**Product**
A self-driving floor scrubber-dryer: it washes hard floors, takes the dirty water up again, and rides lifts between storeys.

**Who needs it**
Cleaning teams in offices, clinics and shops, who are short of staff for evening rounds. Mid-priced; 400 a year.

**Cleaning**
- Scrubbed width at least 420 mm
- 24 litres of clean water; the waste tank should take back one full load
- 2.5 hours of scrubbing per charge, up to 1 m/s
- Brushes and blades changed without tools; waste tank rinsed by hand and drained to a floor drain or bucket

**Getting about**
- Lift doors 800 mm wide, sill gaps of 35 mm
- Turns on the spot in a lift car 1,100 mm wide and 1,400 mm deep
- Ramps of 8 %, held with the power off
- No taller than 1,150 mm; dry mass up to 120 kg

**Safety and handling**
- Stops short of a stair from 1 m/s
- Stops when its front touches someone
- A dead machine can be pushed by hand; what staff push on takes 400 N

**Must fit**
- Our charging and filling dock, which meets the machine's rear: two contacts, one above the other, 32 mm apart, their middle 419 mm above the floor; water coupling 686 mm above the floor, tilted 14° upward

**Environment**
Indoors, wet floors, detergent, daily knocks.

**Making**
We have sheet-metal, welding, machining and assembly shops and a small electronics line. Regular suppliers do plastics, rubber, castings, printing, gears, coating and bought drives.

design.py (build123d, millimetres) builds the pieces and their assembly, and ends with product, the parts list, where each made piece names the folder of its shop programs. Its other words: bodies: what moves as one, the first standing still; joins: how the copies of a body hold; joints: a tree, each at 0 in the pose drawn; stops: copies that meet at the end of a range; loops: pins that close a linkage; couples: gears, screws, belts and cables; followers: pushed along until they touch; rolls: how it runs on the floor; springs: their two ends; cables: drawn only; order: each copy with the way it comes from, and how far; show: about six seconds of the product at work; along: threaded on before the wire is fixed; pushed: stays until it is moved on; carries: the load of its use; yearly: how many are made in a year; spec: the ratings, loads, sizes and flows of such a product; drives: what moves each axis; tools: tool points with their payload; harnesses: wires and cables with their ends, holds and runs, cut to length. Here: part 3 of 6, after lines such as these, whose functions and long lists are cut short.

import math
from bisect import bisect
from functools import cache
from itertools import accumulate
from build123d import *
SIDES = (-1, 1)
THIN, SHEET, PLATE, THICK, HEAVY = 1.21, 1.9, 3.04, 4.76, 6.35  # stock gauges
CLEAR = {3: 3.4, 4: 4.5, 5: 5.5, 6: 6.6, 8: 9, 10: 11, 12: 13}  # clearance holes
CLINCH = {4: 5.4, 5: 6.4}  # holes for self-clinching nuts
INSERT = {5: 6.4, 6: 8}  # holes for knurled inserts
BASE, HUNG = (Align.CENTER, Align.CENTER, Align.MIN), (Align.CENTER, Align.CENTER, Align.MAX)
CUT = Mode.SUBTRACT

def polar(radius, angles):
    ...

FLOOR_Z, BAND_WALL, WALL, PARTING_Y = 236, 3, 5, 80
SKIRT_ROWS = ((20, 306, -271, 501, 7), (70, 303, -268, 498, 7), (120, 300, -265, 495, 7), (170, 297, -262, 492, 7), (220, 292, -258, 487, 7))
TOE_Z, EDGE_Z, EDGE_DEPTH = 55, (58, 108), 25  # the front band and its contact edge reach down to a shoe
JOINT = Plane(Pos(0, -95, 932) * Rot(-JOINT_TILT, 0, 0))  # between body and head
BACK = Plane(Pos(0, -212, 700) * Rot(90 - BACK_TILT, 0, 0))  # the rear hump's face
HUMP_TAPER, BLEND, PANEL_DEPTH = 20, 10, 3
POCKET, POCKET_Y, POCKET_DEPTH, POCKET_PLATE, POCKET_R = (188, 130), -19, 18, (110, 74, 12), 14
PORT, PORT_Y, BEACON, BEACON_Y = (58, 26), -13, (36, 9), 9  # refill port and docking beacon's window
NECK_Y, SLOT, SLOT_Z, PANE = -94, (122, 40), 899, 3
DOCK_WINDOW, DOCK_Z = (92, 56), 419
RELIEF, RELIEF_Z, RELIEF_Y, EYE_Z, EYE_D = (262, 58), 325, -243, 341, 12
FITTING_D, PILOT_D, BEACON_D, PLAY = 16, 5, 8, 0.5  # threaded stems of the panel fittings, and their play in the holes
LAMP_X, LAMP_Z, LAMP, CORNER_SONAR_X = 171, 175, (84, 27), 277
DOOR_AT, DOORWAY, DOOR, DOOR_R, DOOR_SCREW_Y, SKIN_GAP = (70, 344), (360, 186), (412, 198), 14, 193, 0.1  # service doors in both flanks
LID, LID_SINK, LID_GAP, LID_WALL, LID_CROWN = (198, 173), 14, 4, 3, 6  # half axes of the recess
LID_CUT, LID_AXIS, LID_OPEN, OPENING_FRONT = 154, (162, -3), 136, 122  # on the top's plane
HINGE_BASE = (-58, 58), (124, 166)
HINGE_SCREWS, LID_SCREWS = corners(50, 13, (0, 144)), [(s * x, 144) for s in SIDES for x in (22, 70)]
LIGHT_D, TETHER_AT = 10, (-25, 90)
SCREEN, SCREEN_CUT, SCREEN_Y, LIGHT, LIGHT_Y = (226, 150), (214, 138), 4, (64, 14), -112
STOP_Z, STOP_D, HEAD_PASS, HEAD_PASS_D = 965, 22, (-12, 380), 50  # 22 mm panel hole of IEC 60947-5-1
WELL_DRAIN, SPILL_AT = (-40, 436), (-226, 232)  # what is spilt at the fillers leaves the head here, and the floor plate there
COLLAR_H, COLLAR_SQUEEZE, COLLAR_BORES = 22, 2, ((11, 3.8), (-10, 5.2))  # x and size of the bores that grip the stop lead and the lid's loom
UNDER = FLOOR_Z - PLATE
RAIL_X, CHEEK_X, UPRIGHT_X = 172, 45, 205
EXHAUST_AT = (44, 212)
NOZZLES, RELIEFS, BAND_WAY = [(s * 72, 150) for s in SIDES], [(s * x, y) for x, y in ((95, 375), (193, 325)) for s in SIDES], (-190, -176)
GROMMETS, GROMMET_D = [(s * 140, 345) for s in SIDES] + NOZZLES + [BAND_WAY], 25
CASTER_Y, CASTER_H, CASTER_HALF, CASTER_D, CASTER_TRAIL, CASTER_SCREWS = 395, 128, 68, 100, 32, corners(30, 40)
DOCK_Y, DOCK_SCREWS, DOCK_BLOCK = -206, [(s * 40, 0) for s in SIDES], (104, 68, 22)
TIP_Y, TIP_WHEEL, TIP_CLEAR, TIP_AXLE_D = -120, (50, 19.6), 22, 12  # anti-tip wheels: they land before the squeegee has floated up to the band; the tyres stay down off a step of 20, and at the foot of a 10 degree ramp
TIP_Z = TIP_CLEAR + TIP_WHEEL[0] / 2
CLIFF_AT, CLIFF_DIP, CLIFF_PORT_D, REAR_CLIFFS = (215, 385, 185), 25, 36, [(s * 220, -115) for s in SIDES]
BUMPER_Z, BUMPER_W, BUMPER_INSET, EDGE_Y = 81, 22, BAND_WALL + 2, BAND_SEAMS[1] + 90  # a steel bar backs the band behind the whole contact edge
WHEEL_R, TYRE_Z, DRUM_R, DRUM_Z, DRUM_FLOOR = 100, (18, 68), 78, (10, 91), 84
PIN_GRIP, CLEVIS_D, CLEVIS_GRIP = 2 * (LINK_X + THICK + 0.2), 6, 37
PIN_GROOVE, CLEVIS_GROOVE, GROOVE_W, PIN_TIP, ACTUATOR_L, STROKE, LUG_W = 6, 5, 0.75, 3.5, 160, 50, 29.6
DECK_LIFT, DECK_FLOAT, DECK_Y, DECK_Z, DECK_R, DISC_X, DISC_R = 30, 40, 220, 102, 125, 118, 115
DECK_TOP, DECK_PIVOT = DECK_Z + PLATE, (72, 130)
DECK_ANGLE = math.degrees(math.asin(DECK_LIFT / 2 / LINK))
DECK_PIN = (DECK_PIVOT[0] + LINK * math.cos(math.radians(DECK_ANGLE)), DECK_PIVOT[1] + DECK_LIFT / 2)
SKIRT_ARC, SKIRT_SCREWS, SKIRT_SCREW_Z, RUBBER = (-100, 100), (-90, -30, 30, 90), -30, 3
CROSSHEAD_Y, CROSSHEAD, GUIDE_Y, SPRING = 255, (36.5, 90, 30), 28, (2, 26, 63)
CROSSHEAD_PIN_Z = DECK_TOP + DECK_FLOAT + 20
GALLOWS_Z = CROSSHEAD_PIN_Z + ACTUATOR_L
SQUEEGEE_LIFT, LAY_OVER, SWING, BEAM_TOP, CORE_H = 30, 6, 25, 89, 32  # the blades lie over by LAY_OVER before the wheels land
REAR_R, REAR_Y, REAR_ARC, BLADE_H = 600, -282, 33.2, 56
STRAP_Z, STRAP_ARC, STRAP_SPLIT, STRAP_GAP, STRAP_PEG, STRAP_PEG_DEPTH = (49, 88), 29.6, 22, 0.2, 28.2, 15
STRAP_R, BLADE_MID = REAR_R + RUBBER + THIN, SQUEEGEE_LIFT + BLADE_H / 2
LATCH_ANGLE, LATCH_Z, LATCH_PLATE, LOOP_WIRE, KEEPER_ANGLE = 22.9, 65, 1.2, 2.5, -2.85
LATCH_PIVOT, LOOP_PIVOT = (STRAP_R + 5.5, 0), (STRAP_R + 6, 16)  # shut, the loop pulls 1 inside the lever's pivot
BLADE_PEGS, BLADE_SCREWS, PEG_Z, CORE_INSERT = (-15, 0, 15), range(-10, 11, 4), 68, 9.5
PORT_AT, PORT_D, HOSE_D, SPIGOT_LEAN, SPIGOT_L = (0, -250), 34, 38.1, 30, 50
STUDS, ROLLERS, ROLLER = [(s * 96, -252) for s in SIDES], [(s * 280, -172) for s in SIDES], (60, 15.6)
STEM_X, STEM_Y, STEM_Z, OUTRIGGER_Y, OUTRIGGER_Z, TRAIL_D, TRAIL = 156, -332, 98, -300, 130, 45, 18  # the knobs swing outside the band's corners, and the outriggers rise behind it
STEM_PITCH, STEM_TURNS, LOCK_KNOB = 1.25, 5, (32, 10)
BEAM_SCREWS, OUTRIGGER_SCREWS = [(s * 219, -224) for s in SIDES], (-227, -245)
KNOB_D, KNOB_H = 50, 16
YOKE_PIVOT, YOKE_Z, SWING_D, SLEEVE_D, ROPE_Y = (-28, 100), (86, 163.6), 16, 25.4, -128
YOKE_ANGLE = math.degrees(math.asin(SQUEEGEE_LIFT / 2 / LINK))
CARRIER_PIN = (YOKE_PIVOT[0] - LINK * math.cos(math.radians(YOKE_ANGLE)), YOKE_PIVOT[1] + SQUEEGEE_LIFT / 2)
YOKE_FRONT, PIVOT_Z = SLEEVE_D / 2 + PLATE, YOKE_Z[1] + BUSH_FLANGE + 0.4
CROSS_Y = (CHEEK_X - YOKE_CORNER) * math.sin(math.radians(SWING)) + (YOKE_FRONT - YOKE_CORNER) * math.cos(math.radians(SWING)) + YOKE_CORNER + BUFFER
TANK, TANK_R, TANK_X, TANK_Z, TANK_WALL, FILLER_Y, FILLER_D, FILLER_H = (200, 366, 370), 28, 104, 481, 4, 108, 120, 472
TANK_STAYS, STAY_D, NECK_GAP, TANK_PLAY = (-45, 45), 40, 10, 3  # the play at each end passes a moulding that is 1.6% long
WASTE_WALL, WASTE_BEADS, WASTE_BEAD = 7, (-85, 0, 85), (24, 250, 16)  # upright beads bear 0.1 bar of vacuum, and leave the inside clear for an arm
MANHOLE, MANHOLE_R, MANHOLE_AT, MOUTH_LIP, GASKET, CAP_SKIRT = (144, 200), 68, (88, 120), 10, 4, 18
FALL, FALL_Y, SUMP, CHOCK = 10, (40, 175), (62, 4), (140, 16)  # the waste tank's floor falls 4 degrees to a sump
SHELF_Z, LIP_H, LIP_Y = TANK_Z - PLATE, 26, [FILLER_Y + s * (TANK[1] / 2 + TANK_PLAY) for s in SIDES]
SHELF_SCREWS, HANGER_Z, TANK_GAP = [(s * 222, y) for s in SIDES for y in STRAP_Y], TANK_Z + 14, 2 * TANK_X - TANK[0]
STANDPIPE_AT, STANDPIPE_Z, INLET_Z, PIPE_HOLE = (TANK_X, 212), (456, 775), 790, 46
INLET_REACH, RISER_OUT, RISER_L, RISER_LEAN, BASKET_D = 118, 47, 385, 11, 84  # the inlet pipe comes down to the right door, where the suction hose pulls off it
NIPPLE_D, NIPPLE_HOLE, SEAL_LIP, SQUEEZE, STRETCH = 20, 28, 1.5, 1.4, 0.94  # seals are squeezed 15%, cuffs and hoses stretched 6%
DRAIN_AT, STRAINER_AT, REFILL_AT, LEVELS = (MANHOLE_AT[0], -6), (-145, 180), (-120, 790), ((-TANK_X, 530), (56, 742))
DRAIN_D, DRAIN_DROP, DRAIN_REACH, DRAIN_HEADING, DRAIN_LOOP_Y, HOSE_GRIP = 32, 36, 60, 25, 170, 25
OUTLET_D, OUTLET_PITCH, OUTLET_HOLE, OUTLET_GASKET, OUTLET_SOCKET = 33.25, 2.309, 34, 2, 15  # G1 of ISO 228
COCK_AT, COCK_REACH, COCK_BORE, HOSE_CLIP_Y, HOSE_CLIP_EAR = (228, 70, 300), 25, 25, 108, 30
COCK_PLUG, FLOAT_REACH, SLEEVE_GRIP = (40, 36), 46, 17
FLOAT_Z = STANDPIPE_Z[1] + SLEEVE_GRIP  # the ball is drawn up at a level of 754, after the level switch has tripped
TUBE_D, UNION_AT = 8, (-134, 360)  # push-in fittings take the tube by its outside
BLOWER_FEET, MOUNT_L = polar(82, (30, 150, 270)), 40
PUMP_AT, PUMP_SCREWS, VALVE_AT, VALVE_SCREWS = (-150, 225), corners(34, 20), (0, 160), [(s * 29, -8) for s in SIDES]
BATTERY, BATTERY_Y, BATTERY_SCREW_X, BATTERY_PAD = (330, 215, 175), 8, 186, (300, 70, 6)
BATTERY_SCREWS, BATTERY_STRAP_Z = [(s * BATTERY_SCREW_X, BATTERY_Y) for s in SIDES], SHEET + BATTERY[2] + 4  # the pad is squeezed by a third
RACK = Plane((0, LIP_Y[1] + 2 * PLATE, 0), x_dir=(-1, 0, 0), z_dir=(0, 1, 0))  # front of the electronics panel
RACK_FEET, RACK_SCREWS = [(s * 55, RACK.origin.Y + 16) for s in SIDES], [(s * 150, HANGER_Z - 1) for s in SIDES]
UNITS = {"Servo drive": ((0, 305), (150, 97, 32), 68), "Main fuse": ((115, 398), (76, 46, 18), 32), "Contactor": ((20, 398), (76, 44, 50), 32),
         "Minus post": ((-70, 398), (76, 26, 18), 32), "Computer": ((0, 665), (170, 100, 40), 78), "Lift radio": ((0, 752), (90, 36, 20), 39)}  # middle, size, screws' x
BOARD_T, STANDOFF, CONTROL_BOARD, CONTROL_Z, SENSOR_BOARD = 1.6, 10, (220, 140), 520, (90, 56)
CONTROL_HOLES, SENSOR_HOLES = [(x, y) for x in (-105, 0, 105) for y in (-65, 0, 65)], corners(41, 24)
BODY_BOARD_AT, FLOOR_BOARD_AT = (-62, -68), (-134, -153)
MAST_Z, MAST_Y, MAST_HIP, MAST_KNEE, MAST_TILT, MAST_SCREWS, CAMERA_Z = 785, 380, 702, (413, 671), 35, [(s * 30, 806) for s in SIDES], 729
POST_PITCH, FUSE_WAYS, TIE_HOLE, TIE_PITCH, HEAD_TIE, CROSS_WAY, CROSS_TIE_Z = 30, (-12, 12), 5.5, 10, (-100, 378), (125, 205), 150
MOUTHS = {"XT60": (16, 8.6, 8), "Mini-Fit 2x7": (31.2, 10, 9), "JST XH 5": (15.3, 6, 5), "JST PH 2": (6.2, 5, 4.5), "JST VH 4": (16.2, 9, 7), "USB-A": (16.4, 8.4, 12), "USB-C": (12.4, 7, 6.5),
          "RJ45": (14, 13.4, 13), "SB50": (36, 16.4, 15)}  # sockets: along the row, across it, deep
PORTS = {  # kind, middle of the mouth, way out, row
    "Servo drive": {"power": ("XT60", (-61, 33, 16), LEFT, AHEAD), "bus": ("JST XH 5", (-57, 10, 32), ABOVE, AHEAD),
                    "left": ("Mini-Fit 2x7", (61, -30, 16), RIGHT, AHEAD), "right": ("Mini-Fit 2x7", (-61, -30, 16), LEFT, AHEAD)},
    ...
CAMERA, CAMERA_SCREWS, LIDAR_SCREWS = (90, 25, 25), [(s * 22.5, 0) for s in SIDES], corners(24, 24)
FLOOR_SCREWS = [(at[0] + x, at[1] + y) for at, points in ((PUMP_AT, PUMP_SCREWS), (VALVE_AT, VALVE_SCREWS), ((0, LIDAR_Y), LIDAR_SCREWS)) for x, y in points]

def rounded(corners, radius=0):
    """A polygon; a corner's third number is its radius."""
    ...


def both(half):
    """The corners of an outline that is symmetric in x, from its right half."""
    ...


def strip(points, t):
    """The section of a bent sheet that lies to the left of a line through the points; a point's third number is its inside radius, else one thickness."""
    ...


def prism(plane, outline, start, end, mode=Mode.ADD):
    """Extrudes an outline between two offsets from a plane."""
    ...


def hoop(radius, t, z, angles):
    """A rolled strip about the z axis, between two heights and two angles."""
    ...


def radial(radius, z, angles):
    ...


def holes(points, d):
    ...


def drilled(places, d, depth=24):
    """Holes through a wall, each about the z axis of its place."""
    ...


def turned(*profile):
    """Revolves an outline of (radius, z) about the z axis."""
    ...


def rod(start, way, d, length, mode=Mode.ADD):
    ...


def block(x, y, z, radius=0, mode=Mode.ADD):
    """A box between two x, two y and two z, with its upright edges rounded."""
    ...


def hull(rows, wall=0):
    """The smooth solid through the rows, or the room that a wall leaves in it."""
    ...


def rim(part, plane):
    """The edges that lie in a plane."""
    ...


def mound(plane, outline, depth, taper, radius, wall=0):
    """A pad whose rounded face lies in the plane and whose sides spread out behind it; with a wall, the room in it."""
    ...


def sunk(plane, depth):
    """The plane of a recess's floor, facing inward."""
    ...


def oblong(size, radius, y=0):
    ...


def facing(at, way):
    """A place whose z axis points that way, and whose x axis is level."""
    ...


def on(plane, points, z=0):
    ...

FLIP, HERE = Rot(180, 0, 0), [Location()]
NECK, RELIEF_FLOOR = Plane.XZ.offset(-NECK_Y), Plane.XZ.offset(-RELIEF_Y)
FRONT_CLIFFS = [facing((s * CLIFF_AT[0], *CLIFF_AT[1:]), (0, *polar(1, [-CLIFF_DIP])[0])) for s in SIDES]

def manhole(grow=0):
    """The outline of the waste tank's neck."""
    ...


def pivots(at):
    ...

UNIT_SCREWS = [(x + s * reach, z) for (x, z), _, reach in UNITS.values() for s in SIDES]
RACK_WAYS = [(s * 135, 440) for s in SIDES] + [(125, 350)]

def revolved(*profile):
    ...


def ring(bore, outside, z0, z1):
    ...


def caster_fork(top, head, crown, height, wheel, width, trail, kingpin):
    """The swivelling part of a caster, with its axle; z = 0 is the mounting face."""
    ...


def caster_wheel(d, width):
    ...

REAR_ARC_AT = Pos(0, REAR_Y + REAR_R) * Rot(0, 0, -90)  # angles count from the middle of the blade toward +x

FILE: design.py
def make_short_strap():
    with BuildPart() as part:
        hoop(REAR_R + RUBBER, THIN, STRAP_Z, (STRAP_SPLIT + STRAP_GAP, STRAP_ARC))
        drilled(radial(REAR_R, BLADE_MID, [STRAP_PEG]), 6.3)
    return part.part


def make_latch():
    """The toggle's base, on the short strap. With the lever open and the loop off its keeper, both straps and the blade lift off their pegs."""
    with BuildPart() as part:
        hoop(STRAP_R, LATCH_PLATE, (-11, 11), (-0.5, 2.8))
        block((STRAP_R + 1, STRAP_R + 8.5), (-3, 3), (-4, 4))
        rod((*LATCH_PIVOT, -6.3), (0, 0, 1), 3, 12.6)
    return part.part


def make_latch_lever():
    r, (heel,) = STRAP_R, polar(STRAP_R + LATCH_PLATE, [2.3])
    with BuildPart() as part:
        prism(Plane.XY, rounded([(r + 2, -3.5, 3.3), (r + 9, -3.5, 3.3), (r + 10, 41), (r + 8, 41), (r + 7, 28), heel, (r + 2, 19)]), -6, 6)
        block((r, r + 11), (-4, 6), (-4.1, 4.1), mode=CUT)
        drilled(on(Plane.XY, [LATCH_PIVOT]), 3.05)
        drilled(on(Plane.XY, [LOOP_PIVOT]), LOOP_WIRE + 0.05)
    return part.part


def make_latch_loop():
    near, far = Vector(LOOP_PIVOT), Vector(*polar(STRAP_R + LATCH_PLATE + LOOP_WIRE / 2, [KEEPER_ANGLE]))
    with BuildPart() as part:
        with BuildLine() as path:
            FilletPolyline(*[end + Vector(0, 0, z) for end, z in ((near, -9), (near, 9), (far, 9), (far, -9))], radius=LOOP_WIRE, close=True)
        with BuildSketch(Plane(path.wire() @ 0, z_dir=path.wire() % 0)):
            Circle(LOOP_WIRE / 2)
        sweep(path=path.wire())
    return part.part


def make_latch_keeper():
    a = KEEPER_ANGLE
    with BuildPart() as part:
        hoop(STRAP_R, LATCH_PLATE, (-10, 10), (a - 2, a + 1))
        hoop(STRAP_R + 1, 6, (-5, 5), (a + 0.13, a + 0.5))
        hoop(STRAP_R + 4.2, 2.8, (-5, 5), (a - 0.1, a + 0.2))
    return part.part


def make_outrigger():
    with BuildPart() as part:
        prism(Plane.YZ, strip([(STEM_Y - 14, OUTRIGGER_Z - THICK), (OUTRIGGER_Y, OUTRIGGER_Z - THICK), (OUTRIGGER_Y, BEAM_TOP), (OUTRIGGER_SCREWS[0] + 9, BEAM_TOP)], THICK), -16, 16)
        drilled(on(Plane.XY, [(0, y) for y in OUTRIGGER_SCREWS], BEAM_TOP), CLEAR[5])
        drilled(on(Plane.XY, [(0, STEM_Y)], OUTRIGGER_Z), 8)  # tapped: the knob screws the wheel's stem up and down
    return part.part


def make_trail_stem():
    return revolved((0, -13), (6, -13), (6, -11.1), (3, -11.1), (3, -5), (13, -5), (13, -1), (10, 0), (4, 0), (4, 60), (0, 60))


def make_trail_fork():
    return caster_fork(-5, 30, 6, STEM_Z - SQUEEGEE_LIFT - LAY_OVER, TRAIL_D, 16, TRAIL, 6)


def make_trail_wheel():
    return caster_wheel(TRAIL_D, 16)


def make_roller_screw():
    return shoulder_screw(ROLLER[1] + 0.4)


def make_end_roller():
    return revolved((4.1, 0), (ROLLER[0] / 2, 0), (ROLLER[0] / 2, ROLLER[1], 5), (4.1, ROLLER[1]))


def star(d, height, bore):
    with BuildPart() as part:
        turned((bore / 2, 0), (0.2 * d, 0), (0.22 * d, 0.19 * height), (d / 2, 0.38 * height, height / 8), (d / 2, height, 0.19 * height), (bore / 2, height))
        with PolarLocations(0.52 * d, 7):
            Cylinder(0.15 * d, 3 * height, mode=CUT)
    return part.part


def make_knob():
    return star(KNOB_D, KNOB_H, 8)


def make_lock_knob():
    return star(*LOCK_KNOB, 8)


# ---------------------------------------------------------------- tanks and plumbing

TANKS, TANK_REAR = on(Plane.XY, [(s * TANK_X, FILLER_Y) for s in SIDES], TANK_Z), Plane.XZ.offset(TANK[1] / 2 - FILLER_Y)
MOUTH_D, MANHOLE_MID = FILLER_D - 2 * MOUTH_LIP, Pos(MANHOLE_AT[0] - TANK_X, MANHOLE_AT[1] - FILLER_Y)
NIPPLES = [Pos(*STRAINER_AT, TANK_Z) * FLIP, *on(TANK_REAR, [REFILL_AT, *LEVELS])]
DRAIN = Pos(*DRAIN_AT, TANK_Z - SUMP[1]) * Rot(0, 0, DRAIN_HEADING - 90) * FLIP
PIPES = [Pos(*STANDPIPE_AT, TANK_Z + FALL) * FLIP, *on(TANK_REAR, [(TANK_X, INLET_Z)])]
RISER, RISER_STAND = PIPES[1] * Rot(0, 0, RISER_LEAN), RISER_OUT - TANK_PLAY - PLATE
RISER_CLIP = RISER * Pos(0, (HANGER_Z + 1 - INLET_Z) / math.cos(math.radians(RISER_LEAN)), TANK_PLAY + PLATE)


@cache
def clean_form(wall=0):
    with BuildPart() as part:
        with Locations((0, 0, TANK[2] / 2)):
            Box(*(size - 2 * wall for size in TANK))
        fillet(part.edges(), TANK_R - wall)
        turned((0, TANK[2] - 20), (FILLER_D / 2 + 11, TANK[2] - 20), (FILLER_D / 2 + 11, TANK[2] - wall), (FILLER_D / 2 - wall, TANK[2] - wall, 5 + wall), (FILLER_D / 2 - wall, FILLER_H - wall, 8 - wall), (0, FILLER_H - wall))
        for s in SIDES:
            for z in (125, 245):  # stiffening beads
                add(mound(sunk(Plane(facing((s * TANK[0] / 2, 0, z), (s, 0, 0))), 7), oblong((270, 30), 12), 12, 30, 6, -wall), mode=CUT)
        r, half = STAY_D / 2 + wall, TANK[0] / 2 - wall
        flare = [(r + 2, half, 12 - wall), (r + 20, half), (r + 20, half + 1), (0, half + 1)]
        for y in TANK_STAYS:  # moulded tubes tie the two broad sides together
            add(Plane.YZ.location * Pos(y, TANK[2] / 2) * revolved(*[(c[0], -c[1], *c[2:]) for c in reversed(flare)], (r - 2, 0), *flare), mode=CUT)
    return part.part


@cache
def waste_form(wall=0):
    half, r = TANK[1] / 2, TANK_R + 4
    with BuildPart() as part:
        with BuildSketch(Plane.YZ):
            add(rounded([(-half, 0, r), (FALL_Y[0] - FILLER_Y, 0, 200), (FALL_Y[1] - FILLER_Y, FALL, 200), (half, FALL, r), (half, TANK[2], r), (-half, TANK[2], r)]))
            if wall:
                offset(amount=-wall)
        extrude(amount=TANK[0] / 2 - wall, both=True)
        fillet(part.faces().filter_by(Axis.X).edges(), TANK_R - wall)
        prism(Plane.XY, MANHOLE_MID * manhole(-wall), TANK[2] - 40, FILLER_H - wall)
        fillet(part.edges(Select.NEW), 4 + wall)
        fillet(rim(part, Plane.XY.offset(FILLER_H - wall)), 8 - wall)
        for s in SIDES:
            for y in WASTE_BEADS:
                add(mound(sunk(Plane(facing((s * TANK[0] / 2, y, TANK[2] / 2), (s, 0, 0))), WASTE_BEAD[2]), oblong(WASTE_BEAD[:2], 10), WASTE_BEAD[2] + 4, 25, 6, -wall), mode=CUT)
                fillet(part.edges(Select.NEW), 10 - wall)
        floor = SUMP[0] / 2 - wall * math.tan(math.radians(22.5))
        with Locations((DRAIN_AT[0] - TANK_X, DRAIN_AT[1] - FILLER_Y, wall - SUMP[1])):
            Cone(floor, floor + 2 * SUMP[1], 2 * SUMP[1], align=BASE)
    return part.part


def tank_holes(k):
    """In the clean tank (0) or the waste tank (1)."""
    groups = ([(NIPPLES[:3], NIPPLE_HOLE)], [(NIPPLES[3:], NIPPLE_HOLE), (PIPES, PIPE_HOLE), ([DRAIN], OUTLET_HOLE)])[k]
    return [([TANKS[k].inverse() * p for p in places], d) for places, d in groups]


def tank(k, form, wall, mouth):
    with BuildPart() as part:
        add(form())
        add(form(wall), mode=CUT)
        prism(Plane.XY, mouth, FILLER_H - 2 * wall, FILLER_H, CUT)
        for places, d in tank_holes(k):
            drilled(places, d, 2 * wall + 4)
    return part.part


def make_clean_tank():
    return tank(0, clean_form, TANK_WALL, Face(Wire.make_circle(MOUTH_D / 2)))


def make_waste_tank():
    return tank(1, waste_form, WASTE_WALL, MANHOLE_MID * manhole(-MOUTH_LIP))


def make_tank_chock():
    """Lies under the high end of the waste tank's floor."""
    with BuildPart() as part:
        prism(Plane.XY, oblong(CHOCK, 3), 0, FALL)
    return part.part


def make_tank_pad():
    """Stands between the tanks, shut in by the shelf's lips and the straps."""
    with BuildPart() as part:
        prism(Plane.XY, oblong((LIP_Y[1] - LIP_Y[0] - 1, TANK[2]), 5), 0, TANK_GAP)
        prism(Plane.XY, oblong((TANK[1] - 140, TANK[2] - 140), 20), 0, TANK_GAP, CUT)
    return part.part


def make_standpipe():
    return ring(HOSE_D - 4, HOSE_D, *STANDPIPE_Z)


def grommet(bore, hole, t):
    """Lines a hole in a wall from z = -t to 0."""
    r = hole / 2
    return revolved((bore / 2, -t - 2), (r - 0.5, -t - 2), (r + 0.7, -t), (r, -t), (r, 0), (r + 2, 0), (r + 2, 1.5), (bore / 2, 1.5))


def make_grommet():
    return grommet(GROMMET_D - 5, GROMMET_D, PLATE)


def make_strain_relief():
    return grommet(5, GROMMET_D, PLATE)


def make_pipe_seal():
    return grommet(HOSE_D - SQUEEZE, PIPE_HOLE, WASTE_WALL)


def make_drain_seal():
    return ring(OUTLET_D, 46, 0, OUTLET_GASKET)


def make_drain_outlet():
    """A sink waste: screwed from inside the tank into the elbow, it clamps the sump's floor and the gasket. Its flange lies below the tank's floor."""
    bore, top = DRAIN_D / 2 - 3, -WASTE_WALL - 1.5
    with BuildPart() as part:
        turned((bore, top), (21, top), (24, -WASTE_WALL - 0.3), (24, -WASTE_WALL), (OUTLET_D / 2, -WASTE_WALL), (OUTLET_D / 2, OUTLET_SOCKET - 2), (bore, OUTLET_SOCKET - 2))
        block((-bore - 2, bore + 2), (-2, 2), (top, top + 4), mode=CUT)  # for the key
    return part.part


def make_switch_seal():
    return grommet(NIPPLE_D - SQUEEZE, NIPPLE_HOLE, WASTE_WALL)


def make_neck_seal():
    """Closes the head's floor round the clean tank's neck."""
    return grommet(FILLER_D - 2 * SQUEEZE, FILLER_D + 2 * NECK_GAP, WALL)


def make_manhole_seal():
    with BuildPart() as part:
        for lip, z in ((0.7, (-WALL - 2, -WALL)), (0, (-WALL, 0)), (2, (0, SEAL_LIP))):
            prism(Plane.XY, manhole(NECK_GAP + lip), *z)
        prism(Plane.XY, manhole(-SQUEEZE), -WALL - 2, SEAL_LIP, CUT)
    return part.part


def make_tank_seal():
    return grommet(NIPPLE_D - SQUEEZE, NIPPLE_HOLE, TANK_WALL)


def make_cable_collar():
    """A rubber plug, slit to each bore; its hole squeezes it shut round the cables."""
    with BuildPart() as part:
        add(grommet(0, HEAD_PASS_D + 2 * COLLAR_SQUEEZE, WALL))
        Cylinder(HEAD_PASS_D / 2 - 5, COLLAR_H, align=BASE)
        for x, d in COLLAR_BORES:
            drilled([Pos(x, 0)], d, 2 * COLLAR_H)
    return part.part


def nipple(wall=TANK_WALL):
    """The outline of a fitting from the barb behind its seal to the flange on the seal's lip."""
    r, barb = NIPPLE_D / 2, -wall - 2
    return [(r - 1, barb - 5), (r + 0.8, barb - 0.5), (r + 0.8, barb), (r, barb), (r, SEAL_LIP), (17, SEAL_LIP)]


def elbow(d, bore, into, out, down, radius):
    """A pipe that comes out of a wall along z and turns toward -y."""
    with BuildPart() as part:
        with BuildLine() as path:
            FilletPolyline((0, 0, -into), (0, 0, out), (0, -down, out), radius=radius)
        with BuildSketch(Plane.XY.offset(-into)):
            Circle(d / 2)
            holes([(0, 0)], bore)
        sweep(path=path.line)
    return part.part


def make_inlet_elbow():
    return elbow(HOSE_D, HOSE_D - 4, INLET_REACH, RISER_OUT, RISER_L, 40)


def make_riser_clip():
    """z = 0 lies on the shelf's lip; the pipe runs along y."""
    with BuildPart() as part:
        block((-8, 8), (-8, 8), (0, RISER_STAND), 3)
        rod((0, -8, RISER_STAND), (0, 1, 0), HOSE_D + 5, 16)
        rod((0, -8, RISER_STAND), (0, 1, 0), HOSE_D, 16, CUT)
        split(bisect_by=Plane.XY.offset(RISER_STAND + 5), keep=Keep.BOTTOM)
        drilled(HERE, 4, 20)
    return part.part


def make_drain_elbow():
    with BuildPart() as part:
        add(elbow(DRAIN_D, DRAIN_D - 5, -OUTLET_SOCKET, DRAIN_DROP, DRAIN_REACH, 18))
        turned((OUTLET_D / 2, OUTLET_GASKET), (23, OUTLET_GASKET), (23, OUTLET_GASKET + 4), (20, OUTLET_GASKET + 4), (20, OUTLET_SOCKET + 2.5), (DRAIN_D / 2 - 1, OUTLET_SOCKET + 2.5),
               (DRAIN_D / 2 - 1, OUTLET_SOCKET), (OUTLET_D / 2, OUTLET_SOCKET))
    return part.part


def make_drain_hose():
    """Drawn stowed behind the right door; out of its clip, it is led to a floor drain or a bucket."""
    start = Plane(DRAIN * Pos(0, HOSE_GRIP - DRAIN_REACH, DRAIN_DROP) * Rot(90, 0, 0))
    knee = Axis(start.origin, start.z_dir).intersect(Plane.YZ.offset(COCK_AT[0]))
    with BuildPart() as part:
        with BuildLine() as path:
            FilletPolyline(start.origin, knee, (knee.X, DRAIN_LOOP_Y, knee.Z), (knee.X, DRAIN_LOOP_Y, COCK_AT[2]), COCK_AT, radius=50)
        with BuildSketch(start):
            Circle(HOSE_D / 2)
            holes([(0, 0)], DRAIN_D * STRETCH)
        sweep(path=path.line)
    return part.part


def make_hose_clamp():
    with BuildPart() as part:
        add(ring(HOSE_D, HOSE_D + 1.4, -4.5, 4.5))
        rod((-9, HOSE_D / 2 + 4, 0), (1, 0, 0), 7.6, 18)
    return part.part


def make_hose_clip():
    """z = 0 lies on the upright; the hose runs along x."""
    z = COCK_AT[0] - UPRIGHT_X - SHEET
    with BuildPart() as part:
        block((-7, 7), (-10, HOSE_CLIP_EAR + 7), (0, 2), 3)
        rod((-7, 0, z), (1, 0, 0), HOSE_D + 3, 14)
        rod((-7, 0, z), (1, 0, 0), HOSE_D, 14, CUT)
        split(bisect_by=Plane.XY.offset(z + 10), keep=Keep.BOTTOM)
        drilled(on(Plane.XY, [(0, HOSE_CLIP_EAR)]), CLEAR[4], 6)
    return part.part

def make_drain_cock():
    """The plug's axis is z; the hose ends at y = -COCK_REACH."""
    with BuildPart() as part:
        rod((0, -COCK_REACH - 25, 0), (0, 1, 0), DRAIN_D, COCK_REACH + 61)
        Cylinder(COCK_PLUG[0] / 2 + 3, COCK_PLUG[1] + 6)
        Cylinder(COCK_PLUG[0] / 2, COCK_PLUG[1], mode=CUT)
        rod((0, 0, 0), (0, 0, 1), 10, 30, CUT)
        rod((0, -60, 0), (0, 1, 0), COCK_BORE, 120, CUT)
    return part.part


def make_cock_plug():
    """Drawn shut."""
    with BuildPart() as part:
        Cylinder(COCK_PLUG[0] / 2 - 0.02, COCK_PLUG[1] - 0.04)
        rod((0, 0, 0), (0, 0, 1), 9.96, 24)
        block((-19, 19), (-4, 4), (23, 36), 3)
        rod((-20, 0, 0), (1, 0, 0), COCK_BORE, 40, CUT)
    return part.part


def bulkhead_stem():
    """M16 through a wall under z = 0, with a push-in socket at its end."""
    r = TUBE_D / 2
    turned((r - 1, 1.5), (10.5, 1.5), (10.5, 0), (FITTING_D / 2, 0), (FITTING_D / 2, -12), (7.3, -12), (7.3, -24), (r, -24), (r, -12), (r - 1, -12))


def make_spill_fitting():
    with BuildPart() as part:
        bulkhead_stem()
    return part.part


def push_in_elbow(out):
    add(elbow(TUBE_D + 5, TUBE_D - 2, -1, out, 28, 10))
    rod((0, -28, out), (0, 1, 0), TUBE_D, 12, CUT)


def make_refill_union():
    with BuildPart() as part:
        bulkhead_stem()
        push_in_elbow(18)
    return part.part


def make_hose_cuff():
    return revolved((STRETCH * HOSE_D / 2, -26), (23, -26), (23, 8), (21, 14), (16, 14), (16, 0), (STRETCH * HOSE_D / 2, 0))


def make_blower_sleeve():
    return ring(STRETCH * HOSE_D, 48, 0, 2 * SLEEVE_GRIP)


def make_exhaust_hose():
    """Leads the damp air out under the floor plate."""
    return ring(32 * STRETCH, HOSE_D, UNDER - 4, SHELF_Z - MOUNT_L - 68)


def make_blower_mount():
    return revolved((2.5, 0), (10, 0), (10, MOUNT_L), (2.5, MOUNT_L), (2.5, MOUNT_L - 8), (0, MOUNT_L - 8), (0, 8), (2.5, 8))


def make_strainer():
    return revolved((2, -11), *nipple(), (17, 18), (20, 18), (20, 70, 8), (6.5, 70), (6.5, 80), (4, 80), (4, 70), (2, 70))


def make_level_switch():
    return revolved((0, -60), (8, -60), (8, -17), *nipple(WASTE_WALL), (17, 8), (6, 8), (6, 18), (0, 18))


def make_float_ball():
    with BuildPart() as part:
        Sphere(18)
    return part.part


def make_refill_inlet():
    with BuildPart() as part:
        push_in_elbow(24)
        turned((4, -60), (8, -60), (8, -14), *nipple(), (17, 5), (4, 5))
    return part.part


def make_float_head():
    """Is pushed into a rubber sleeve on the standpipe, in sight under the mouth, and lifts out for rinsing; the air enters from below, through the cage beside it."""
    with BuildPart() as part:
        with BuildSketch(), Locations((0, FLOAT_REACH / 2)):
            SlotCenterToCenter(FLOAT_REACH, 45, rotation=90)
        extrude(amount=34)
        add(ring(HOSE_D - 4, HOSE_D, -SLEEVE_GRIP, 0))
        add(Pos(0, FLOAT_REACH) * revolved((8, -70), (21, -70), (21, 0), (19, 0), (19, -68), (8, -68)))
        with BuildSketch(Plane.XY.offset(2)), Locations((0, FLOAT_REACH / 2)):
            SlotCenterToCenter(FLOAT_REACH, 41, rotation=90)
        extrude(amount=30, mode=CUT)
        drilled(on(Plane.XY, [(0, 0), (0, FLOAT_REACH)]), 30, 6)
        with Locations((0, FLOAT_REACH, -34)), PolarLocations(20, 6):
            Box(10, 13, 56, mode=CUT)
    return part.part


def make_debris_basket():
    """Its socket is pushed onto the end of the inlet pipe, whose axis is y."""
    r = BASKET_D / 2
    with BuildPart() as part:
        turned((0, -80), (r - 2, -80), (r, 30), (0, 30))
        rod((0, 0, 0), (0, -1, 0), HOSE_D + 5, r + 13)
        rod((0, 0, 0), (0, -1, 0), HOSE_D - 0.06, r + 13, CUT)
        add(revolved((0, -78.5), (r - 3.5, -78.5), (r - 1.5, 30), (0, 30)), mode=CUT)
        with Locations((0, 0, -52)), PolarLocations(r - 2, 16):
            Box(8, 3, 44, mode=CUT)
    return part.part


def cap_form(wall=0):
    """z = 0 lies on the gasket; the ridge is the handle."""
    with BuildPart() as part:
        add(mound(Plane.XY.offset(LID_WALL), manhole(LID_WALL + 1.5), 40, 4, 6, wall))
        add(mound(Plane.XY.offset(LID_WALL + 18), oblong((24, 120), 10), 24, 10, 6, wall))
    return part.part


def make_tank_cap():
    """Lies on the waste tank's neck, where the vacuum draws it tight."""
    with BuildPart() as part:
        add(cap_form())
        add(cap_form(LID_WALL), mode=CUT)
        split(bisect_by=Plane.XY.offset(-CAP_SKIRT))
    return part.part


def make_cap_gasket():
    with BuildPart() as part:
        prism(Plane.XY, manhole(-2), 0, GASKET)
        prism(Plane.XY, manhole(-MOUTH_LIP - 5), 0, GASKET, CUT)
    return part.part


def make_vented_cap():
    with BuildPart() as part:
        turned((0, 1), (54, 1), (54, 0), (FILLER_D / 2 - 1.25, 0), (FILLER_D / 2 - 1.25, -18), (FILLER_D / 2 + 1, -20), (FILLER_D / 2 + 4, -20), (FILLER_D / 2 + 4, 5, 3), (0, 5))
        block((-45, 45), (-5, 5), (5, 20), 4)
        drilled(on(Plane.XY, [(0, 20)]), 3)
    return part.part


def make_blower():
    with BuildPart() as part:
        turned((0, -130), (38, -130, 6), (38, -66), (70, -58, 6), (70, -3, 8), (HOSE_D / 2, -3), (HOSE_D / 2, 16), (16, 16), (16, -20), (0, -20))
        with BuildSketch(Plane.XY.offset(-4)):
            with PolarLocations(72, 3, 30):
                SlotOverall(40, 20)
            holes(BLOWER_FEET, CLEAR[5])
        extrude(amount=4)
        outlet = EXHAUST_AT[0] - STANDPIPE_AT[0]
        rod((outlet, 0, -14), (0, 0, -1), 32, 76)
        rod((outlet, 0, -18), (0, 0, -1), 28, 76, CUT)
        rod((0, 0, -18), (0, 0, -1), 128, 34, CUT)  # fan chamber
    return part.part


def make_pump():
    with BuildPart() as part:
        block((-41, 41), (-28, 28), (0, 3), 6)
        rod((0, -30, 24), (0, 1, 0), 46, 82)
        block((-24, 24), (-64, -30), (2, 48), 5)
        rod((24, -48, 20), (1, 0, 0), 13, 8)  # push-in ports for 8 tube
        rod((0, -48, 48), (0, 0, 1), 13, 8)
        drilled(on(Plane.XY, PUMP_SCREWS), CLEAR[4], 8)
    return part.part


def make_water_valve():
    with BuildPart() as part:
        block((-36, 36), (-16, 0), (0, 3), 4)
        block((-18, 18), (-18, 26), (0, 30), 3)
        rod((0, 12, 30), (0, 0, 1), 26, 32)
        rod((-18, 17, 20), (-1, 0, 0), 12, 8)
        for s in SIDES:
            rod((s * 6, -10, 30), (0, 0, 1), 8, 8)
        drilled(on(Plane.XY, VALVE_SCREWS), CLEAR[4], 8)
    return part.part


# ---------------------------------------------------------------- bought electrics

def mouths(name):
    for kind, at, out, row in PORTS.get(name, {}).values():
        with Locations(Plane(tuple(at), x_dir=tuple(row), z_dir=tuple(out))):
            Box(*MOUTHS[kind], align=HUNG, mode=CUT)
            Box(0.6 * MOUTHS[kind][0], 1.5, MOUTHS[kind][2], align=HUNG)  # contacts


def cased_unit(name):
    """A case between two screw ears; the drive and the computer have fins, the power parts have terminal posts."""
    _, (w, h, depth), reach = UNITS[name]
    posts = [(POST_PITCH / 2, 0), *[(-POST_PITCH / 2, y) for y in (FUSE_WAYS if name == "Main fuse" else [0])]]
    with BuildPart() as part:
        block((-w / 2, w / 2), (-9, 9), (0, 3), 3)
        block((7 - reach, reach - 7), (-h / 2, h / 2), (0, depth), 3)
        if h > 90:
            with Locations((0, 0, depth)), GridLocations(10, 0, 11, 1):
                Box(5, h, 12, mode=CUT)
        elif reach < 35:
            with Locations((0, 0, depth)), Locations(*posts):
                Cylinder(6, 3, align=BASE)
                Cylinder(2.5, 13, align=BASE)
            with BuildSketch(Plane.XY.offset(depth + 5)), Locations(*posts):  # terminal nuts
                RegularPolygon(4, 6, major_radius=False)
            extrude(amount=4)
        drilled(on(Plane.XY, [(s * reach, 0) for s in SIDES]), CLEAR[4], 8)
        mouths(name)
    return part.part


def make_servo_drive():
    return cased_unit("Servo drive")


def make_main_fuse():
    return cased_unit("Main fuse")


def make_contactor():
    return cased_unit("Contactor")


def make_minus_post():
    return cased_unit("Minus post")


def make_computer():
    return cased_unit("Computer")


def make_lift_radio():
    return cased_unit("Lift radio")


def make_battery():
    with BuildPart() as part:
        prism(Plane.XY, oblong(BATTERY[:2], 8), 0, BATTERY[2])
        with Locations((0, 0, BATTERY[2] - 30)), GridLocations(BATTERY[0], 130, 2, 2):  # finger grips
            Box(20, 50, 20, mode=CUT)
        mouths("Battery")
    return part.part


def make_lidar():
    with BuildPart() as part:
        block((-30, 30), (-30, 30), (0, 3), 5)
        turned((0, 3), (28, 3), (28, 32), (26, 33), (24, 60, 3), (0, 60))
        block((-14, 14), (-30, -20), (3, 30))
        drilled(on(Plane.XY, LIDAR_SCREWS), CLEAR[4], 8)
    return part.part


def make_camera():
    with BuildPart() as part:
        prism(Plane.XY, oblong(CAMERA[:2], 6), 0, CAMERA[2])
        drilled(on(Plane.XY, [(-30, 0), (-8, 0), (20, 0), (33, 0)], CAMERA[2]), 9, 2)
        drilled(on(Plane.XY, CAMERA_SCREWS), 3, 12)
        mouths("Camera")
    return part.part


def button(d, bezel, depth, height=3):
    """A round unit that goes into a panel's hole up to its bezel."""
    return revolved((0, -depth), (d / 2 - 0.5, -depth), (d / 2, 1 - depth), (d / 2, 0.05), (bezel / 2, 0.05), (bezel / 2 - 1, height), (0.3 * bezel, height), (0.28 * bezel, height - 1), (0, height - 1))


def make_sonar():
    return button(FITTING_D, 21, 17)


def make_cliff_sensor():
    return button(FITTING_D, 21, 22)


def make_pilot_lamp():
    return button(PILOT_D, 8, 12, 1.5)


def make_dock_eye():
    return revolved((0, -10), (EYE_D / 2, -10), (EYE_D / 2, 0), (9, 0), (9, 8, 6), (0, 8))


def make_reset_button():
    return button(FITTING_D, 22, 22, 8)


def make_stop_button():
    return revolved((0, -44), (STOP_D / 2, -44), (STOP_D / 2, 0.05), (15, 0.05), (15, 8), (9, 8), (9, 16), (20, 16), (20, 27, 7), (0, 27))


def make_speaker():
    return revolved((28, 0), (33, 0), (33, 3), (18, 14), (18, 24), (0, 24), (0, 9), (10, 9))


def make_key_switch():
    with BuildPart() as part:
        add(button(FITTING_D, 20, 26, 4))
        prism(Plane.YZ, rounded([(-4, 2), (4, 2), (4, 9), (11, 12, 3), (11, 28, 6), (-11, 28, 6), (-11, 12, 3), (-4, 9)]), -1.2, 1.2)
    return part.part


def stemmed(size, radius, height, d, depth):
    """A flat unit with a stem behind it for its lead."""
    with BuildPart() as part:
        prism(Plane.XY, oblong(size, radius), 0, height)
        chamfer(part.edges().group_by(Axis.Z)[-1], height / 3)
        Cylinder(d / 2, depth, align=HUNG)
    return part.part


def make_lamp():
    return stemmed(LAMP, 13, 5, FITTING_D, 10)


def make_dock_beacon():
    return stemmed(BEACON, 4, 2, BEACON_D, 24)


def make_status_light():
    return stemmed(LIGHT, 6, 3, LIGHT_D, 13)


def make_tether_eye():
    with BuildPart() as part:
        add(ring(LIGHT_D + PLAY, 16, 0, 1.5))
        block((-14, -7), (-3, 3), (0, 1.5))
        block((-26, -13), (-3, 3), (0, 6))
        rod((-15, 0, 3), (-1, 0, 0), 3, 12, CUT)
    return part.part


def make_lamp_lens():
    with BuildPart() as part:
        prism(Plane.XY, oblong((LAMP[0] - 20, LAMP[1] - 14), 6), 5, 7)
        fillet(part.edges().group_by(Axis.Z)[-1], 1.5)
    return part.part


def make_refill_port():
    with BuildPart() as part:
        add(stemmed(PORT, 4, 4, STOP_D, 38))
        rod((0, 0, -38), (0, 0, 1), TUBE_D - 2, 50, CUT)
        rod((0, 0, -38), (0, 0, 1), TUBE_D, 12, CUT)
    return part.part


def make_screen():
    with BuildPart() as part:
        prism(Plane.XY, oblong(SCREEN, 10), 0, 4)
        prism(Plane.XY, oblong((SCREEN_CUT[0] - 1, SCREEN_CUT[1] - 1), 6), -24, 0)
        block((10, 30), (49, 67), (-34, -24), 2)
        block((-54, -46), (52, 64), (-29, -24))  # bridge for a cable tie
        block((-52.5, -47.5), (52, 64), (-27, -24), mode=CUT)
        prism(Plane.XY, oblong((SCREEN[0] - 33, SCREEN[1] - 23), 3), 3, 4, CUT)
        mouths("Screen")
    return part.part


def make_screen_glass():
    with BuildPart() as part:
        prism(Plane.XY, oblong((SCREEN[0] - 36, SCREEN[1] - 26), 2), 3, 4)
    return part.part


def make_hinge_base():
    y, z = LID_AXIS
    with BuildPart() as part:
        block(*HINGE_BASE, (-LID_SINK, 2 - LID_SINK), 3)
        for s in SIDES:
            block((s * 32.3, s * 42), (154, y + 3), (-LID_SINK, z - 1.5))
            rod((s * 32.3, y, z), (s, 0, 0), 10, 9.7)
        rod((-35, y, z), (1, 0, 0), 5, 70)
        drilled(on(Plane.XY, HINGE_SCREWS, -LID_SINK), CLEAR[5])
    return part.part


def make_hinge_leaf():
    y, z = LID_AXIS
    with BuildPart() as part:
        block((-32, 32), (137, y), (-LID_WALL - 4, -LID_WALL))
        block((-80, 80), (137, 151), (-LID_WALL - 4, -LID_WALL), 4)
        rod((-32, y, z), (1, 0, 0), 10, 64)
        rod((-35, y, z), (1, 0, 0), 5, 70, CUT)
        drilled(on(Plane.XY, LID_SCREWS), 4)
    return part.part


def make_safety_edge():
    with BuildPart() as part:
        add(hull(SKIRT_ROWS, -EDGE_DEPTH))
        block((-400, 400), (EDGE_Y, 600), EDGE_Z, mode=Mode.INTERSECT)
        add(hull(SKIRT_ROWS), mode=CUT)
    return part.part


# ---------------------------------------------------------------- standard parts

HEADS = {"ISO4762": {5: (8.5, 5, 4), 6: (10, 6, 5), 8: (13, 8, 6), 10: (16, 10, 8)}, "ISO7380": {3: (5.7, 1.65, 2), 4: (7.6, 2.2, 2.5), 5: (9.5, 2.75, 3), 6: (10.5, 3.3, 4)},
         "ISO10642": {4: (8.96, 2.48, 2.5), 5: (11.2, 3.1, 3)}, "TAPPING": {2.9: (5.6, 2.4, 2), 4.2: (8, 3.4, 2.5)}}  # head across, head high, key
NUTS = {"ISO10511 M4": (4, 7, 3.2), "ISO10511 M5": (5, 8, 4.7), "ISO10511 M6": (6, 10, 5.2), "ISO10511 M8": (8, 13, 6.8), "ISO10511 M12": (12, 18, 10.8),
        "ISO4032 M6": (6, 10, 5.2), "ISO4032 M8": (8, 13, 6.8), "ISO4035 M5x0.5": (5, 8, 2.5), "ISO4035 M8x1": (8, 13, 4), "ISO4035 M10": (10, 16, 5), "ISO4035 M10x1": (10, 16, 5), "ISO4035 M20x1.5": (20, 30, 10)}  # thread, across flats, high


def socket(key, top, depth):
    with BuildSketch(Plane.XY.offset(top)) as hexagon:
        RegularPolygon(key / 2, 6, major_radius=False)
    extrude(hexagon.sketch, -depth, mode=CUT)


def make_screw(name):
    kind, size = STANDARD[name].split()
    d, length = map(float, size.lstrip("M").split("x"))
    across, high, key = HEADS[kind][d]
    head = [(across / 2, 0.9 * high), (0.45 * across, high)] if kind == "ISO4762" else [(across / 2, 0.2 * high), (0.38 * across, 0.75 * high), (0.24 * across, high)]
    tip = [(0.1 * d, -length), (d / 2, 0.8 * d - length)] if kind == "TAPPING" else [(0.4 * d, -length), (d / 2, 0.1 * d - length)]
    with BuildPart() as part:
        if kind == "ISO10642":
            turned((0, -length), *tip, (d / 2, -high), (across / 2, 0), (0, 0))
        else:
            turned((0, -length), *tip, (d / 2, 0), (across / 2, 0), *head, (0, high))
        socket(key, 0 if kind == "ISO10642" else high, 0.55 * high)
    return part.part


def shoulder_screw(length, d=8):
    thread, tip, across, high, key = {5: (4, 4, 9, 4, 2.5), 8: (6, 9.5, 13, 5.5, 4), 12: (10, 16, 18, 9, 6), 16: (12, 18, 24, 11, 8)}[d]  # ISO 7379
    with BuildPart() as part:
        turned((0, -tip), (thread / 2 - 0.5, -tip), (thread / 2, 0.5 - tip), (thread / 2, 0), (d / 2 - 0.02, 0), (d / 2 - 0.02, length), (across / 2, length),
               (across / 2, length + high - 0.5), (across / 2 - 0.5, length + high), (0, length + high))
        socket(key, length + high, 0.55 * high)
    return part.part


def make_nut(name):
    d, flats, high = NUTS[STANDARD[name]]
    with BuildPart() as part:
        with BuildSketch():
            RegularPolygon(flats / 2, 6, major_radius=False)
            holes([(0, 0)], d)
        extrude(amount=high)
        if "10511" in STANDARD[name]:
            add(ring(d, 0.9 * flats, high, high + (0.3 * d if d > 4 else 1.8)))
    return part.part


def clip(groove, outside):
    with BuildPart() as part:
        with BuildSketch():
            Circle(outside / 2)
            holes([(0, 0)], groove)
            with Locations((outside / 2, 0)):
                Rectangle(outside, 0.8 * groove, mode=CUT)
        extrude(amount=0.7)
    return part.part


def make_link_clip():
    return clip(6, 12)


def make_clevis_clip():
    return clip(5, 11)


def dowel(d, length):
    return revolved((0, 0), (d / 2 - 0.3, 0), (d / 2, 0.6), (d / 2, length - 0.6), (d / 2 - 0.3, length), (0, length))


def make_blade_peg():
    return dowel(5, 10)


def make_strap_peg():
    return dowel(6, 22)


def clinch_nut(d, across):
    return revolved((d / 2, -0.9), (CLINCH[d] / 2, -0.9), (CLINCH[d] / 2, 0), (across / 2, 0), (across / 2, 2), (d / 2, 2))


def make_clinch_nut():
    return clinch_nut(5, 8.7)


def make_small_clinch_nut():
    return clinch_nut(4, 7.9)


def make_blower_stud():
    return dowel(5, 10)


def make_standoff():
    return ring(3, 4.2, 0, STANDOFF)


def insert(d, flange):
    """Goes in from the far side of a moulded wall, so that the screw draws its flange against it; the knurl, 0.7 over the hole, is left off"""
    return revolved((d / 2, 0), (INSERT[d] / 2, 0), (INSERT[d] / 2, -WALL), (flange / 2, -WALL), (flange / 2, -WALL - 1.5), (d / 2, -WALL - 1.5))


def make_body_insert():
    return insert(6, 14)


def make_small_insert():
    return insert(5, 11)


def make_core_insert():
    return ring(5, INSERT[5], -CORE_INSERT, 0)  # its knurl is left off


def thumb_screw(length):
    return revolved((0, -length), (2, -length), (2.5, 0.5 - length), (2.5, 0), (10, 0), (10, 4, 0.8), (0, 4))  # DIN 653 M5


def make_door_screw():
    return thumb_screw(10)


def make_blade_screw():
    return thumb_screw(16)


def make_tie_mount():
    return revolved((2, 0), (4, 0), (4, 10), (2.5, 11), (2.5, 15), (5, 15), (5, 17), (0, 17), (0, 7), (2, 7))


def make_handle_washer():
    return ring(10.5, 20, 0, 2)


def make_brace_washer():
    return ring(5.3, 10, 0, 1)


def make_panel_nut():
    return ring(FITTING_D, 20, 0, 5)


def make_eye_nut():
    return ring(EYE_D, 17, 0, 4)


def make_stop_nut():
    return ring(STOP_D, 28, 0, 7)


def make_shoulder_washer():
    return ring(4.3, 9, 0, 0.8)


# Screws and nuts are stainless; those that have no locking nut go in with threadlocker.
STANDARD = {"Hub screw": "ISO7380 M4x16", "Axle nut": "ISO4035 M20x1.5", "Disc screw": "ISO10642 M4x12", "Gauge plug": "ISO4026 M6x5", "Caster screw": "ISO4762 M8x20", "Gearmotor screw": "ISO7380 M6x12",
            "Brush hub screw": "ISO7380 M6x16", "Link clip": "DIN6799 6", "Clevis clip": "DIN6799 5", "Swing nut": "ISO10511 M12",
            "Beam screw": "ISO4762 M5x25", "Knob stud": "ISO4762 M8x25", "Blade peg": "ISO2338 5x10", "Strap peg": "ISO2338 6x22", "Tip nut": "ISO4035 M10", "Stem nut": "ISO4032 M8",
            "Hanger bolt": "ISO4762 M6x45", "Hanger nut": "ISO10511 M6", "Clinch nut": "CLINCH M5", "Shelf screw": "ISO7380 M5x10", "Battery screw": "ISO7380 M5x8",
            "Blower screw": "ISO7380 M5x10", "Pump screw": "ISO7380 M4x8", "Lidar screw": "ISO7380 M4x8", "Panel screw": "ISO7380 M5x8", "Unit screw": "ISO7380 M4x8",
            "Mast screw": "ISO7380 M5x8", "Camera screw": "ISO7380 M3x6", "Standoff": "STANDOFF M3x10", "Board screw": "ISO7380 M3x6", "Dock screw": "ISO7380 M5x20",
            "Bar screw": "ISO7380 M5x20", "Body screw": "ISO7380 M6x12", "Head screw": "ISO7380 M5x10",
            "Hinge screw": "ISO7380 M5x12", "Lid screw": "ISO7380 M4x8", "Cover screw": "ISO7380 M5x10", "Neck screw": "ISO7380 M4x12", "Mount screw": "ISO7380 M4x10",
            "Pocket screw": "TAPPING 4.2x13", "Shoulder screw": "TAPPING 2.9x6.5", "Shoulder washer": "ISO7089 M4", "Handle washer": "ISO7089 M10", "Handle bolt": "ISO4762 M10x180",
            "Brace screw": "ISO10642 M5x20", "Brace nut": "ISO10511 M5", "Brace washer": "ISO7089 M5", "Caster nut": "ISO10511 M8", "Guide nut": "ISO4032 M6", "Small nut": "ISO10511 M4", "Small clinch nut": "CLINCH M4",
            "Blower stud": "STUD M5x10", "Pilot nut": "ISO4035 M5x0.5", "Beacon nut": "ISO4035 M8x1", "Light nut": "ISO4035 M10x1",
            "Outboard inner ring": "BEARING 6004", "Outboard outer ring": "BEARING 6004"}

# ---------------------------------------------------------------- where each copy stands

HUBS = [Pos(s * RAIL_X, 0, WHEEL_R) * Rot(0, s * 90, 0) for s in SIDES]
GEARS = [Pos(s * DISC_X, DECK_Y, DECK_TOP) for s in SIDES]
SKIRTS = [Pos(s * DISC_X, DECK_Y, DECK_Z) * Rot(0, 0, 90 - s * 90) for s in SIDES]
LINK_ROOTS = [(s, *at, angle) for pivot, angle in ((DECK_PIVOT, DECK_ANGLE), (YOKE_PIVOT, 180 - YOKE_ANGLE)) for at in pivots(pivot) for s in SIDES]
LINK_TIPS = [at for pin in (DECK_PIN, CARRIER_PIN) for at in pivots(pin) for s in SIDES]
LINK_PINS = [Plane.YZ.location * Pos(at) for pin in (DECK_PIVOT, DECK_PIN, YOKE_PIVOT, CARRIER_PIN) for at in pivots(pin)]
CLEVIS_PINS = on(Plane.YZ, [(CROSSHEAD_Y, GALLOWS_Z), (CROSSHEAD_Y, CROSSHEAD_PIN_Z), (ROPE_Y, HANGER_Z - ACTUATOR_L)], -CLEVIS_GRIP / 2)
ACTUATORS = [Pos(0, CROSSHEAD_Y, GALLOWS_Z), Pos(0, ROPE_Y, HANGER_Z)]
CASTER, STEMS = Pos(0, CASTER_Y, CASTER_H), on(Plane.XY, [(s * STEM_X, STEM_Y) for s in SIDES], STEM_Z)
DOCK, REAR_CAMERA = Plane(facing((0, DOCK_Y, DOCK_Z), (0, -1, 0))), Plane(*on(NECK, [(0, SLOT_Z)]))
BOND = 0.08  # adhesive film under the screen and the status light
ON_OVERLAY = Pos(0, 0, SKIN_GAP + PANE + 0.1)  # a forming stays thicker where it is hardly drawn
STRAP_FACE = BACK.offset(-PANEL_DEPTH - POCKET_DEPTH)
PLATE_FACE = STRAP_FACE.offset(LID_WALL + POCKET_PLATE[2])
BOARD_FEET = [*on(RACK, [(0, CONTROL_Z)], -PLATE), STRAP_FACE.location * Pos(BODY_BOARD_AT) * Rot(0, 180, 0), Pos(*FLOOR_BOARD_AT, UNDER) * Rot(0, 0, 90)]
STANDOFFS = [foot * Pos(at) for foot, points in zip(BOARD_FEET, (CONTROL_HOLES, SENSOR_HOLES, SENSOR_HOLES)) for at in points]
BLOWER, SPIGOT = Pos(*STANDPIPE_AT, SHELF_Z - MOUNT_L), Pos(*PORT_AT, BEAM_TOP + PLATE) * Rot(-SPIGOT_LEAN, 0, 0)
TIP_AXLES = [facing((s * (RAIL_X - HEAVY), TIP_Y, TIP_Z), (-s, 0, 0)) for s in SIDES]
LATCH, JAM_Z = REAR_ARC_AT * Rot(0, 0, LATCH_ANGLE) * Pos(0, 0, LATCH_Z), OUTRIGGER_Z + STEM_TURNS * STEM_PITCH - STEM_Z
FLOAT_HEAD, MANHOLE_TOP = Pos(*STANDPIPE_AT, FLOAT_Z) * Rot(0, 0, 145), Pos(*MANHOLE_AT, TANK_Z + FILLER_H)
COCK, HOSE_CLIP = Pos(COCK_AT) * Rot(0, 0, 180) * Pos(0, COCK_REACH), facing((UPRIGHT_X + SHEET, HOSE_CLIP_Y, COCK_AT[2]), (1, 0, 0))
UNION = facing((-UPRIGHT_X - SHEET, *UNION_AT), (-1, 0, 0)) * Rot(0, 0, 180)
WELL, SPILL, DOWNWARD = JOINT.location * Pos(*WELL_DRAIN, WALL), Pos(*SPILL_AT, UNDER) * FLIP, [Pos(*at, UNDER) * FLIP for at in REAR_CLIFFS]
pair = lambda outer, t, y=0, z=0: [Plane.YZ.location * Pos(y, z, x) for x in (-outer, outer - t)]
each = lambda places, *moves: [place * move for place in places for move in moves]
behind = lambda places, depth: each(places, FLIP * Pos(0, 0, depth))
pattern = lambda places, points, z=0: each(places, *[Pos(x, y, z) for x, y in points])

AT = {
    "Floor plate": [Pos(0, 0, UNDER)], "Side rail": pair(RAIL_X, HEAVY), "Cross member": [Plane.XZ.offset(-CROSS_Y - PLATE).location], "Link hanger": pair(CHEEK_X, THICK),
    "Pivot bracket": [Pos(0, 0, PIVOT_Z)], "Caster bracket": [CASTER], "Gallows": pair(CROSSHEAD[0] / 2, PLATE, CROSSHEAD_Y, GALLOWS_Z), "Left upright": HERE, "Right upright": HERE,
    "Battery tray": [Pos(0, BATTERY_Y, FLOOR_Z)], "Dock bracket": [DOCK.location],
    "Clinch nut": behind(on(Plane.XY, SHELF_SCREWS, SHELF_Z), SHEET) + behind(on(Plane.XY, RACK_FEET + BATTERY_SCREWS, FLOOR_Z) + on(RACK, MAST_SCREWS) + on(RACK, RACK_SCREWS, -PLATE), PLATE),
    "Small clinch nut": behind(on(Plane.XY, FLOOR_SCREWS, FLOOR_Z) + on(RACK, UNIT_SCREWS), PLATE),
    "Grommet": on(Plane.XY, GROMMETS, FLOOR_Z) + on(Plane.XZ, both([CROSS_WAY]), -CROSS_Y) + on(RACK, RACK_WAYS),
    "Strain relief": on(Plane.XY, RELIEFS, FLOOR_Z), "Caster plate": [CASTER], "Caster fork": [CASTER], "Caster wheel": [Pos(0, CASTER_Y - CASTER_TRAIL, CASTER_D / 2) * Rot(0, 90, 0)], "Caster screw": pattern([CASTER * FLIP], CASTER_SCREWS, 4),
    "Caster nut": pattern([CASTER], CASTER_SCREWS, THICK), "Caster gusset": [facing((0, CASTER_Y + s * PLATE / 2, 0), (0, -s, 0)) for s in SIDES],
    "Tip wheel": each(TIP_AXLES, Pos(0, 0, 0.2)), "Tip axle": TIP_AXLES, "Tip nut": behind(TIP_AXLES, HEAVY), "Cliff sensor": FRONT_CLIFFS + DOWNWARD,
    "Cliff bracket": [eye * Rot(0, 0, 90 + s * 90) for s, eye in zip(SIDES, FRONT_CLIFFS)], "Bumper bar": [Pos(0, 0, BUMPER_Z)],

    **dict.fromkeys(("Axle", "Stator", "Rotor", "Brake", "Brake disc", "Encoder ring", "Hub seal", "Cap seal", "Hub shim", "Seal sleeve", "Hub drum", "Hub cover", "Tyre"), HUBS),
